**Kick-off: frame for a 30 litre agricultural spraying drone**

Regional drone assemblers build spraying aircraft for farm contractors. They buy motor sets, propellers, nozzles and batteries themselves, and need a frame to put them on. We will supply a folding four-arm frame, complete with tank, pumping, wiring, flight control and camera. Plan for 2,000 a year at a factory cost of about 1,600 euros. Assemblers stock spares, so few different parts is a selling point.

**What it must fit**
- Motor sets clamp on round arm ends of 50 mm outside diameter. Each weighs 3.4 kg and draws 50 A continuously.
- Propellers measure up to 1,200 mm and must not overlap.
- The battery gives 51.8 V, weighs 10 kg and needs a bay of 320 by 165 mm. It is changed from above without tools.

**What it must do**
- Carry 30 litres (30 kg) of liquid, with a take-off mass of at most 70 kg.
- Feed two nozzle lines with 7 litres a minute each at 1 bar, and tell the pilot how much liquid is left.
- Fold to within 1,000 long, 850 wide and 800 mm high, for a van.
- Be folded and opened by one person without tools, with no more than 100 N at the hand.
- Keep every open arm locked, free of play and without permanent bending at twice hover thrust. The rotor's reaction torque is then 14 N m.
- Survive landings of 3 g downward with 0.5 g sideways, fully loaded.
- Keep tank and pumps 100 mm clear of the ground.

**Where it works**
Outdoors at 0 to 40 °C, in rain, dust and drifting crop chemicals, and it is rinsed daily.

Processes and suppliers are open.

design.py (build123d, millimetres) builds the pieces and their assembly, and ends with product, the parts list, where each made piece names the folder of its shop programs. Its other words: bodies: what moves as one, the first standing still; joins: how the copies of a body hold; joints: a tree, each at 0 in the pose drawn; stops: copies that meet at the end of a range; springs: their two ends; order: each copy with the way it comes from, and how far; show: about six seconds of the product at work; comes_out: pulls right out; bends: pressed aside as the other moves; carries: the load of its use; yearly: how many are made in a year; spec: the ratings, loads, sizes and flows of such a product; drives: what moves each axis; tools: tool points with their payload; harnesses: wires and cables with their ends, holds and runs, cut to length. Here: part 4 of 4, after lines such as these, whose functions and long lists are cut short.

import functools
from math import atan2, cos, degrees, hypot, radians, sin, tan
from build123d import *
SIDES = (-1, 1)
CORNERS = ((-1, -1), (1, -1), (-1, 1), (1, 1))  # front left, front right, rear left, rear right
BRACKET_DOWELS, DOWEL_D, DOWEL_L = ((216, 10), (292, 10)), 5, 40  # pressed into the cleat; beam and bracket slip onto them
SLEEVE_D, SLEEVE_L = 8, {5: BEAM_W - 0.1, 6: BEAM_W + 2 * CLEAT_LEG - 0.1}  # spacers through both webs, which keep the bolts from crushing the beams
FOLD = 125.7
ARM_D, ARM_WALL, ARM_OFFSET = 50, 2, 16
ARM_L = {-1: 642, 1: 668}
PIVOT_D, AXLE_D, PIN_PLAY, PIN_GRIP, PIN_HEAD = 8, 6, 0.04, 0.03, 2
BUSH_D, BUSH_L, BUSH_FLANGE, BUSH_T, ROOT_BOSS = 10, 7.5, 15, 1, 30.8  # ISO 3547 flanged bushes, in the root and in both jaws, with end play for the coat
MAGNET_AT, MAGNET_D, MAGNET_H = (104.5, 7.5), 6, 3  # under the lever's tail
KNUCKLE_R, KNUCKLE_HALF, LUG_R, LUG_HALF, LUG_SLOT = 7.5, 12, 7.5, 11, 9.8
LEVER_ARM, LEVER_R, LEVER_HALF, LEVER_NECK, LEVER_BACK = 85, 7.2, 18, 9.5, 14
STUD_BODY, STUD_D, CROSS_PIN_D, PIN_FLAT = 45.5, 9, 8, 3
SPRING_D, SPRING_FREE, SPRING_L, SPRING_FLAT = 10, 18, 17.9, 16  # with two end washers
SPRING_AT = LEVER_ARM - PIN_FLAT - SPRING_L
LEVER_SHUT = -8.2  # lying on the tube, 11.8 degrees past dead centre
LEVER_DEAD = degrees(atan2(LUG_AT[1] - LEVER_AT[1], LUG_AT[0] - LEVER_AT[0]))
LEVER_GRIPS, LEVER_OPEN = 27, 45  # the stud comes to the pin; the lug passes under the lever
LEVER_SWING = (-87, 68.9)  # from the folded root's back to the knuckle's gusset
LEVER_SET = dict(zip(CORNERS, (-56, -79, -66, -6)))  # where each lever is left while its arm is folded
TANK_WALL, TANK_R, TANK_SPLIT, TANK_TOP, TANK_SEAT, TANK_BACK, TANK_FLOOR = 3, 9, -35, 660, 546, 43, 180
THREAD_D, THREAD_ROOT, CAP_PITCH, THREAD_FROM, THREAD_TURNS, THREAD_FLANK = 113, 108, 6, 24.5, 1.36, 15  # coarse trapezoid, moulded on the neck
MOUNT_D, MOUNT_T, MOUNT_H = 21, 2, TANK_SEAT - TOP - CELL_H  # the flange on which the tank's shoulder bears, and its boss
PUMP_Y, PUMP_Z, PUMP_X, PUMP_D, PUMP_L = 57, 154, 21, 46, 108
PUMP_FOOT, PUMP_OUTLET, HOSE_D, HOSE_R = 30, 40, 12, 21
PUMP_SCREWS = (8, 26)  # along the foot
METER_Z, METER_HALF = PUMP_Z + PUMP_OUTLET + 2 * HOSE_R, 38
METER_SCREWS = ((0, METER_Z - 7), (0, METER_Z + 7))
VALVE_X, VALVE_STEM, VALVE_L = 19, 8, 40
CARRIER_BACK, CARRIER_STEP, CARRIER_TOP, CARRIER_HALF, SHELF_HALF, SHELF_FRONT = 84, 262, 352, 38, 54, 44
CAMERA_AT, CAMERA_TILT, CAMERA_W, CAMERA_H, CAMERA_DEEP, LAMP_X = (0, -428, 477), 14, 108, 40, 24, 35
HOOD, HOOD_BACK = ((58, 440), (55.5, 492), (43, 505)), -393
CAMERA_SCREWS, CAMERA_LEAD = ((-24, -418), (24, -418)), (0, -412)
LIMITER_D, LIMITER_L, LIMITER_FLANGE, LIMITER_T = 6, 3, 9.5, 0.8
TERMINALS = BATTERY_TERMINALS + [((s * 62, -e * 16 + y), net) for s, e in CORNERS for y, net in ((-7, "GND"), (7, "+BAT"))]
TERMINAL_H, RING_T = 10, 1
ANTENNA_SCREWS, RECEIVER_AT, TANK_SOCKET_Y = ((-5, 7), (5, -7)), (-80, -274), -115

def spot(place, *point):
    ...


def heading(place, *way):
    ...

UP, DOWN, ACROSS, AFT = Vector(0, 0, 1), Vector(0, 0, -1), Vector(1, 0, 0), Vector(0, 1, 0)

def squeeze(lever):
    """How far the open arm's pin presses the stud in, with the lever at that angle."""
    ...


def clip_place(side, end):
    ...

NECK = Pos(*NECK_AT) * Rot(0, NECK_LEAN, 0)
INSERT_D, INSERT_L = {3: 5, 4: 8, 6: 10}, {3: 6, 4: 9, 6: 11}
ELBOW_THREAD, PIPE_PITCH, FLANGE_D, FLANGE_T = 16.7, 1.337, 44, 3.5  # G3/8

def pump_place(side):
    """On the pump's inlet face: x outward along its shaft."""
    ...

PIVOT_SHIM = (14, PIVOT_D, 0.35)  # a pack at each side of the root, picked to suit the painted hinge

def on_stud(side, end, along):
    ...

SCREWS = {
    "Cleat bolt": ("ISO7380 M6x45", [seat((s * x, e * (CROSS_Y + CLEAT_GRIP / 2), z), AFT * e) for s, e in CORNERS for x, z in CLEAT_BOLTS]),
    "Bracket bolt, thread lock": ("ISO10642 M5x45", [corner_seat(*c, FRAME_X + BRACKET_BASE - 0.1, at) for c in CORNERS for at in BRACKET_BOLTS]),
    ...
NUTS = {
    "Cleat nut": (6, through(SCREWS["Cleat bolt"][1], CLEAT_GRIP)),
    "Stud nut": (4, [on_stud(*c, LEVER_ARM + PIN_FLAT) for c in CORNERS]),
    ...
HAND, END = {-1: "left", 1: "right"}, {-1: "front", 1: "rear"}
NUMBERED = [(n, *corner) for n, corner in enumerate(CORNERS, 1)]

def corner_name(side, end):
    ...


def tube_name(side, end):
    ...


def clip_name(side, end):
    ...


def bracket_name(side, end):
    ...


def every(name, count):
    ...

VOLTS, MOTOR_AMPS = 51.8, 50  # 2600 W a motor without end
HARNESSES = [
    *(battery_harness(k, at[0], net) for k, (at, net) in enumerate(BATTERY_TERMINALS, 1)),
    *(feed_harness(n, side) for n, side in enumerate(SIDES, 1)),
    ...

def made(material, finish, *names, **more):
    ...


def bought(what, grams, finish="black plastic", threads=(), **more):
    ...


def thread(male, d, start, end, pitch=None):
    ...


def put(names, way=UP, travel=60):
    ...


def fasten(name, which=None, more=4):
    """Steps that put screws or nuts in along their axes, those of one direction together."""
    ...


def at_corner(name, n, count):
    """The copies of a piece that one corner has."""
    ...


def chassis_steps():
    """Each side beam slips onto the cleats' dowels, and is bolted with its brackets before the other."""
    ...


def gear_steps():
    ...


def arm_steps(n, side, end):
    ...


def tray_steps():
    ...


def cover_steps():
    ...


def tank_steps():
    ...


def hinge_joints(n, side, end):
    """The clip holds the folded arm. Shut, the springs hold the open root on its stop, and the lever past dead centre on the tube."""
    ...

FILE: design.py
def unfolding():
    """The hinges' poses: folded, levers open, roots on their stops, studs at the pins, before and past dead centre, and shut."""
    most = squeeze(LEVER_DEAD)
    stages = ((0, None, 0), (0, LEVER_OPEN, 0), (FOLD, LEVER_OPEN, 0), (FOLD, LEVER_GRIPS, 0), (FOLD, (LEVER_GRIPS + LEVER_DEAD) / 2, most),
              (FOLD, (LEVER_DEAD + LEVER_SHUT) / 2, most), (FOLD, LEVER_SHUT, squeeze(LEVER_SHUT)))
    return [{f"{corner_name(*c)} {joint}": value for c in CORNERS for joint, value in (("fold", fold), ("latch", round(lever - LEVER_SET[c], 1) if lever else 0), ("spring", pressed))}
            for fold, lever, pressed in stages]


PUMP = "impeller pump with brushless motor, 12S to 18S (44 to 75 V) 30 W 8 L/min with driver, IP67"
COVER_GREY, STEEL = "#8a93a8 plastic", "stainless steel 420"
CAP_TURN = 720

product = {
    "name": "Folding four-arm agricultural spraying drone frame, 30 L",
    "yearly": 2000,
    "pieces": {
        **made("aluminium 6063-T6", "black anodised", "Side beam left", "Side beam right", "Crossbeam", "Corner cleat left", "Corner cleat right"),
        **made("aluminium 6063-T6", "black paint", "Skid"),
        **made("aluminium 6061-T6", "dark grey paint", "Crossbar"),
        **made("aluminium A380", "black paint", "Hinge bracket left", "Hinge bracket right", "Arm root", "Latch lever"),
        **made(STEEL, "blackened steel", "Pivot pin", "Lever axle", "Lever pin"),
        **made(STEEL, "stainless steel", "Latch stud"),
        **made("PA6", "black plastic", "Tank guide"),
        **made("PA6-GF30", "black plastic", "Arm clip left", "Arm clip right", "Leg socket left", "Leg socket right", "Tee screw half", "Tee nut half", "Battery rail"),
        **made("rubber EPDM", "black rubber", "Foot", "Clip buffer", "Beam bung"),
        **made("rubber NBR", "black rubber", "Cable seal"),
        **made("foam", "black rubber", "Cap gasket", "Plug gasket"),  # closed-cell EPDM
        **made("ASA", COVER_GREY, "Nose cover", "Nose tray", "Rear cover", "Rear tray"),
        **made("aluminium 5052-H32", "black anodised", "Avionics plate", "Pump bracket"),
        **made("FR4", "green", "Front board", "Power board"),
        **made("HDPE", "#e6ecf2 plastic", "Tank"),
        **made("PP", "black plastic", "Filler cap", "Neck band", "Strainer"),
        **made("HDPE", "black plastic", "Outlet flange"),
        **{f"{where} arm tube": bought(f"roll-wrapped 3K carbon fibre tube {ARM_D} x {ARM_D - 2 * ARM_WALL} x {ARM_L[end]}, with an insulating glass ply at both ends", round(0.465 * ARM_L[end]), "#2b2b2c plastic", material="carbon fibre")
           for where, end in (("Front", -1), ("Rear", 1))},
        "Bracket spacer": bought(f"aluminium spacer for M5, {SLEEVE_D} x {SLEEVE_L[5]}", 2.3, "aluminium", material="aluminium 6061-T6"),
        "Cleat spacer": bought(f"stainless hollow dowel for M6, {SLEEVE_D} f7 x {SLEEVE_L[6]}", 5.4, "stainless steel", material="stainless steel 304"),
        "Corner dowel": {"bought": f"ISO2338 {DOWEL_D}x{DOWEL_L}", "material": "stainless steel 304"},
        "Pivot bush": bought(f"ISO 3547 flanged bush {PIVOT_D} x {BUSH_D} x {BUSH_L}, PTFE on tinned bronze", 2.4, "tin", material="phosphor bronze"),
        "Pivot shim": bought(f"stainless shim rings DIN 988 {PIVOT_D} x {PIVOT_SHIM[0]}, a pack of about {PIVOT_SHIM[2]}", 0.3, "stainless steel", material="stainless spring steel 301"),
        "Latch spring": bought(f"stainless disc spring stack, 24 discs {SPRING_D} x 4.2 x 0.6 in 8 nests of 3, end bores chamfered, free length {SPRING_FREE}, 1000 N/mm", 8, "stainless steel", material="stainless spring steel 301"),
        "Root pin": bought(f"ISO 8734 hardened dowel pin {CROSS_PIN_D} m6 x {2 * LUG_HALF}, stainless C1", 8.6, "blackened steel", material=STEEL),
        "Wave washer": bought("wave spring washer DIN 137 B6, 12 x 6.4 x 0.5, free height 1.3 or more", 0.3, "stainless steel", material="stainless spring steel 301"),
        "Mount washer": {"bought": "ISO7089 M6", "material": "stainless steel 304"},
        "Tray sleeve": bought(f"flanged compression limiter for M4, {LIMITER_D} x {LIMITER_L}, stainless", 0.7, "stainless steel", material="stainless steel 304"),
        "Mount insert": bought("flanged blind knurled heat-set insert M6, stainless", 13, "stainless steel", [thread(False, 6, (0, 0, MOUNT_H), (0, 0, 1 - INSERT_L[6]))]),
        "Magnet": {"bought": f"MAGNET {MAGNET_D}x{MAGNET_H}"},
        "Arm sensor": bought("sealed omnipolar Hall switch, flat case, 2 mT, 5 V, open collector", 1),
        "Cable bush": bought("push-in nylon bushing for a 22 mm hole", 1.2, material="PA6"),
        "Load cell": bought("shear-beam load cell 50 x 16 x 10, 100 kg, 350 ohm, IP67", 52, "stainless steel"),
        "Tank socket": bought("M17 panel socket, 12 pins, 60 V 5 A, IP67, with leads", 26, "nickel", [thread(True, 16, (0, 0, 0), (0, 0, 7), 1.5)]),
        "Camera": bought("FPV camera with twin LED lamps 12 V 5 W, IP67", 110, "#4a4c50 plastic",
                         [thread(False, 3, *((x, y - CAMERA_AT[1], HOOD[-1][1] - CAMERA_AT[2] - z) for z in (0, 7))) for x, y in CAMERA_SCREWS]),
        "Battery plug": bought("battery blade plug 60 V 300 A with leads", 120),
        "Terminal": bought("through-hole screw terminal M5, 85 A", 7, "tin", [thread(False, 5, (0, 0, 0), (0, 0, -TERMINAL_H))], material="brass C360"),
        "Terminal boot": bought("silicone insulating boot for an M5 terminal", 1.2, "black rubber", material="silicone"),
        "Flight controller": bought("agricultural flight controller with dual-antenna RTK receiver, 5 V 2 W", 120, "dark grey paint"),
        "Receiver": bought("air unit 2.4 GHz for control, telemetry and video, with built-in antennas, 12 to 72 V 4 W, IP65", 35),
        "Antenna": bought("helical GNSS antenna with SMA lead", 25, threads=[thread(False, 3, (*at, 0), (*at, 7)) for at in ANTENNA_SCREWS]),
        **{f"{where} insert": bought(f"blind knurled heat-set insert M{d}, stainless", grams, "stainless steel", [thread(False, d, (0, 0, 0), (0, 0, 1 - INSERT_L[d]))])
           for where, d, grams in (("Side", 3, 0.6), ("Sump", 4, 2.7))},
        "Level switch": bought("optical level switch 5 V with push-in FKM grommet", 9),
        "Cap vent": bought("press-in umbrella air inlet valve 12 mm, FKM, 40 L/min at 20 mbar", 1),
        "Outlet valve": bought("self-sealing push-fit coupling 8 mm with 0.2 bar check valve, acetal and FKM", 9),
        "Outlet elbow": bought("push-fit elbow G3/8 to 16 mm, acetal", 14, threads=[thread(True, ELBOW_THREAD, (0, 0, 9), (0, 0, 19), PIPE_PITCH)]),
        "Suction tee": bought("push-fit stem tee 12 x 16 x 12 mm, acetal", 14),
        "Suction hose": bought("polyurethane hose 16 x 12", 6, material="TPU"),
        "Pressure hose": bought("formed polyurethane hose 12 x 9", 9, material="TPU"),
        "Pump case": bought(PUMP, 230, threads=[thread(False, 4, (x, 0, -PUMP_FOOT), (x, 0, 7 - PUMP_FOOT)) for x in PUMP_SCREWS]),
        "Pump rotor": bought(PUMP, 70, "stainless steel"),
        "Flow meter": bought("two-channel flow meter 5 V, 0.3 to 10 L/min", 85,
                             threads=[thread(False, 4, *((x, CARRIER_BACK - PUMP_Y - y, z - METER_Z) for y in (0, 8))) for x, z in METER_SCREWS]),
        **{name: {"bought": size, "material": "stainless steel 304", "finish": "stainless steel" if name.startswith("Key") else "blackened steel"} for name, (size, _) in SCREWS.items()},
        **{name: {"bought": f"ISO10511 M{d}", "material": "stainless steel 304", "finish": "blackened steel"} for name, (d, _) in NUTS.items()},
    },
    "bodies": {
        "frame": [],
        **{f"{corner_name(s, e)} arm": [f"Arm root-{n}", tube_name(s, e), f"Arm sensor-{n}", f"Root pin-{n}", *at_corner("Tube screw, thread lock", n, 2), *at_corner("Pivot bush", n, 4)[:2]] for n, s, e in NUMBERED},
        **{f"{corner_name(s, e)} lever": [f"Latch lever-{n}", f"Magnet-{n}", f"Lever pin-{n}"] for n, s, e in NUMBERED},
        **{f"{corner_name(s, e)} stud": [f"Latch stud-{n}", f"Latch spring-{n}", f"Stud nut-{n}"] for n, s, e in NUMBERED},
        "cap": ["Filler cap-1", "Cap gasket-1", "Cap vent-1"],
        "left impeller": ["Pump rotor-1"],
        "right impeller": ["Pump rotor-2"],
    },
    "joins": [
        *([tube_name(s, e), f"Arm root-{n}", "glue"] for n, s, e in NUMBERED),
        *([f"Clip buffer-{n}", clip_name(s, e), "glue"] for n, s, e in NUMBERED),
        *([f"Root pin-{n}", f"Arm root-{n}", "press"] for n, s, e in NUMBERED),
        *([f"Lever pin-{n}", f"Latch lever-{n}", "press"] for n, s, e in NUMBERED),
        *([f"Magnet-{n}", f"Latch lever-{n}", "glue"] for n, s, e in NUMBERED),
        *([f"Arm sensor-{n}", tube_name(s, e), "glue"] for n, s, e in NUMBERED),
        *([bush, f"Arm root-{n}" if k < 2 else bracket_name(s, e), "press"] for n, s, e in NUMBERED for k, bush in enumerate(at_corner("Pivot bush", n, 4))),
        *([dowel, f"Corner cleat {HAND[s]}-{1 + (e > 0)}", "press"] for n, s, e in NUMBERED for dowel in at_corner("Corner dowel", n, 2)),
        *([f"Beam bung-{n}", f"Side beam {HAND[s]}-1", "press"] for n, s, e in NUMBERED),
        *([f"Terminal boot-{k + 1}", f"Terminal-{k + 1}", "press"] for k in range(len(TERMINALS))),
        *([f"Cable seal-{n}", f"Side beam {HAND[s]}-1", "press"] for n, s, e in NUMBERED),
        *([f"Cable bush-{n}", f"Side beam {HAND[s]}-1", "snap"] for n, s, e in NUMBERED),
        *([f"Foot-{n}", f"Skid-{1 + (s > 0)}", "clamp"] for n, s, e in NUMBERED),
        *([f"Tee {half} half-{n}", f"Skid-{1 + (s > 0)}", "clamp"] for n, s, e in NUMBERED for half in ("screw", "nut")),
        *([terminal, "Power board-1", "solder"] for terminal in every("Terminal", len(TERMINALS))),
        *([insert, "Tank-1", "press"] for insert in every("Side insert", 6) + every("Sump insert", 4) + every("Mount insert", 3)),
        ["Outlet flange-1", "Tank-1", "weld"],
        # Hoses and the stems of tee and valves are held by the collets of push-fit ports, and sealed by their O-rings
        *([f"Pressure hose-{k}", port, "press"] for k in (1, 2) for port in (f"Pump case-{k}", "Flow meter-1")),
        *(["Suction tee-1", part, "press"] for part in ("Pump case-1", "Pump case-2", "Suction hose-1")),
        ["Suction hose-1", "Outlet elbow-1", "press"],
        *([valve, "Flow meter-1", "press"] for valve in every("Outlet valve", 2)),
        ["Level switch-1", "Tank-1", "snap"], ["Neck band-1", "Tank-1", "clamp"], ["Strainer-1", "Tank-1", "rests"],
        ["Cap vent-1", "Filler cap-1", "snap"], ["Cap gasket-1", "Filler cap-1", "press"],
        ["Receiver-1", "Avionics plate-1", "glue"],  # double-sided foam tape
    ],
    "joints": [
        *(joint for corner in NUMBERED for joint in hinge_joints(*corner)),
        {"name": "cap", "type": "screw", "on": "frame", "moves": "cap", "at": NECK.position, "axis": heading(NECK, 0, 0, 1), "pitch": CAP_PITCH, "range": [0, CAP_TURN], "comes_out": True},
        *({"name": f"{HAND[s]} pump", "type": "hinge", "on": "frame", "moves": f"{HAND[s]} impeller", "at": spot(pump_place(s), 50, 0, 0), "axis": ACROSS * s} for s in SIDES),
    ],
    "stops": [stop for n, s, e in NUMBERED for stop in (
        {"joint": f"{corner_name(s, e)} fold", "at": 0, "between": [tube_name(s, e), clip_name(s, e)]},
        {"joint": f"{corner_name(s, e)} fold", "at": FOLD, "between": [f"Arm root-{n}", bracket_name(s, e)]},
        {"joint": f"{corner_name(s, e)} latch", "at": LEVER_SWING[0] - LEVER_SET[s, e], "between": [f"Latch lever-{n}", f"Arm root-{n}"]},
        {"joint": f"{corner_name(s, e)} latch", "at": LEVER_SWING[1] - LEVER_SET[s, e], "between": [f"Latch lever-{n}", bracket_name(s, e)]},
        {"joint": f"{corner_name(s, e)} spring", "at": 0, "between": [f"Stud nut-{n}", f"Lever pin-{n}"]})],
    "springs": [{"copy": f"Latch spring-{n}", "from": [f"{corner_name(s, e)} stud", on_stud(s, e, SPRING_AT).position],
                 "to": [f"{corner_name(s, e)} lever", on_stud(s, e, LEVER_ARM - PIN_FLAT).position]} for n, s, e in NUMBERED],
    "bends": [[f"Clip buffer-{n}", tube_name(s, e)] for n, s, e in NUMBERED],
    "drives": [{"joint": f"{HAND[s]} pump", "by": [f"Pump case-{k}", f"Pump rotor-{k}"], "rated": 0.025, "peak": 0.06, "speed": 54000} for k, s in enumerate(SIDES, 1)],
    "harnesses": HARNESSES,
    "tools": [{"on": "Tank-1", "at": [0, TANK_SPLIT, TANK_FLOOR], "payload_kg": 30}],  # 30 litres of liquid; brim-full the tank holds 30.9
    "carries": [{"on": ["Tank-1"], "newtons": 300}, {"on": every("Battery rail", 2), "newtons": 130}],
    "order": [*chassis_steps(), *tray_steps(), *gear_steps(),
              *(put(every(f"Arm clip {HAND[s]}", 2), ACROSS * s) for s in SIDES), *fasten("Clip screw, thread lock", more=30),
              *(put(f"Clip buffer-{n}", heading(clip_place(s, e), 0, 0, -s), 25) for n, s, e in NUMBERED),
              *(step for corner in NUMBERED for step in arm_steps(*corner)), *cover_steps(), *tank_steps()],
    "show": [*({"move": pose, "seconds": seconds} for pose, seconds in zip(unfolding()[1:], (0.6, 1.6, 0.2, 0.15, 0.15, 0.1))),
             {"move": {"cap": CAP_TURN}, "seconds": 1}, {"move": {"cap": 0}, "seconds": 1}, {"move": {"left pump": 2160, "right pump": 2160}, "seconds": 1.5, "steady": True},
             *({"move": pose, "seconds": seconds} for pose, seconds in zip(unfolding()[-2::-1], (0.1, 0.1, 0.1, 0.15, 1.4, 0.5)))],
    # The flows' pressure is the tank's head; from the pumps on, in bought hoses and units, it is about 1.2 bar
    "spec": {"grams": 14560, "volts": VOLTS, "use": "outdoor", "celsius": [0, 40],
             "flows": [{"of": "water", "bar": 0.05, "in": [0, TANK_SPLIT, TANK_FLOOR - 4], "out": [s * VALVE_X, CARRIER_BACK + VALVE_L - 4, METER_Z], "bore": 5} for s in SIDES]},
}
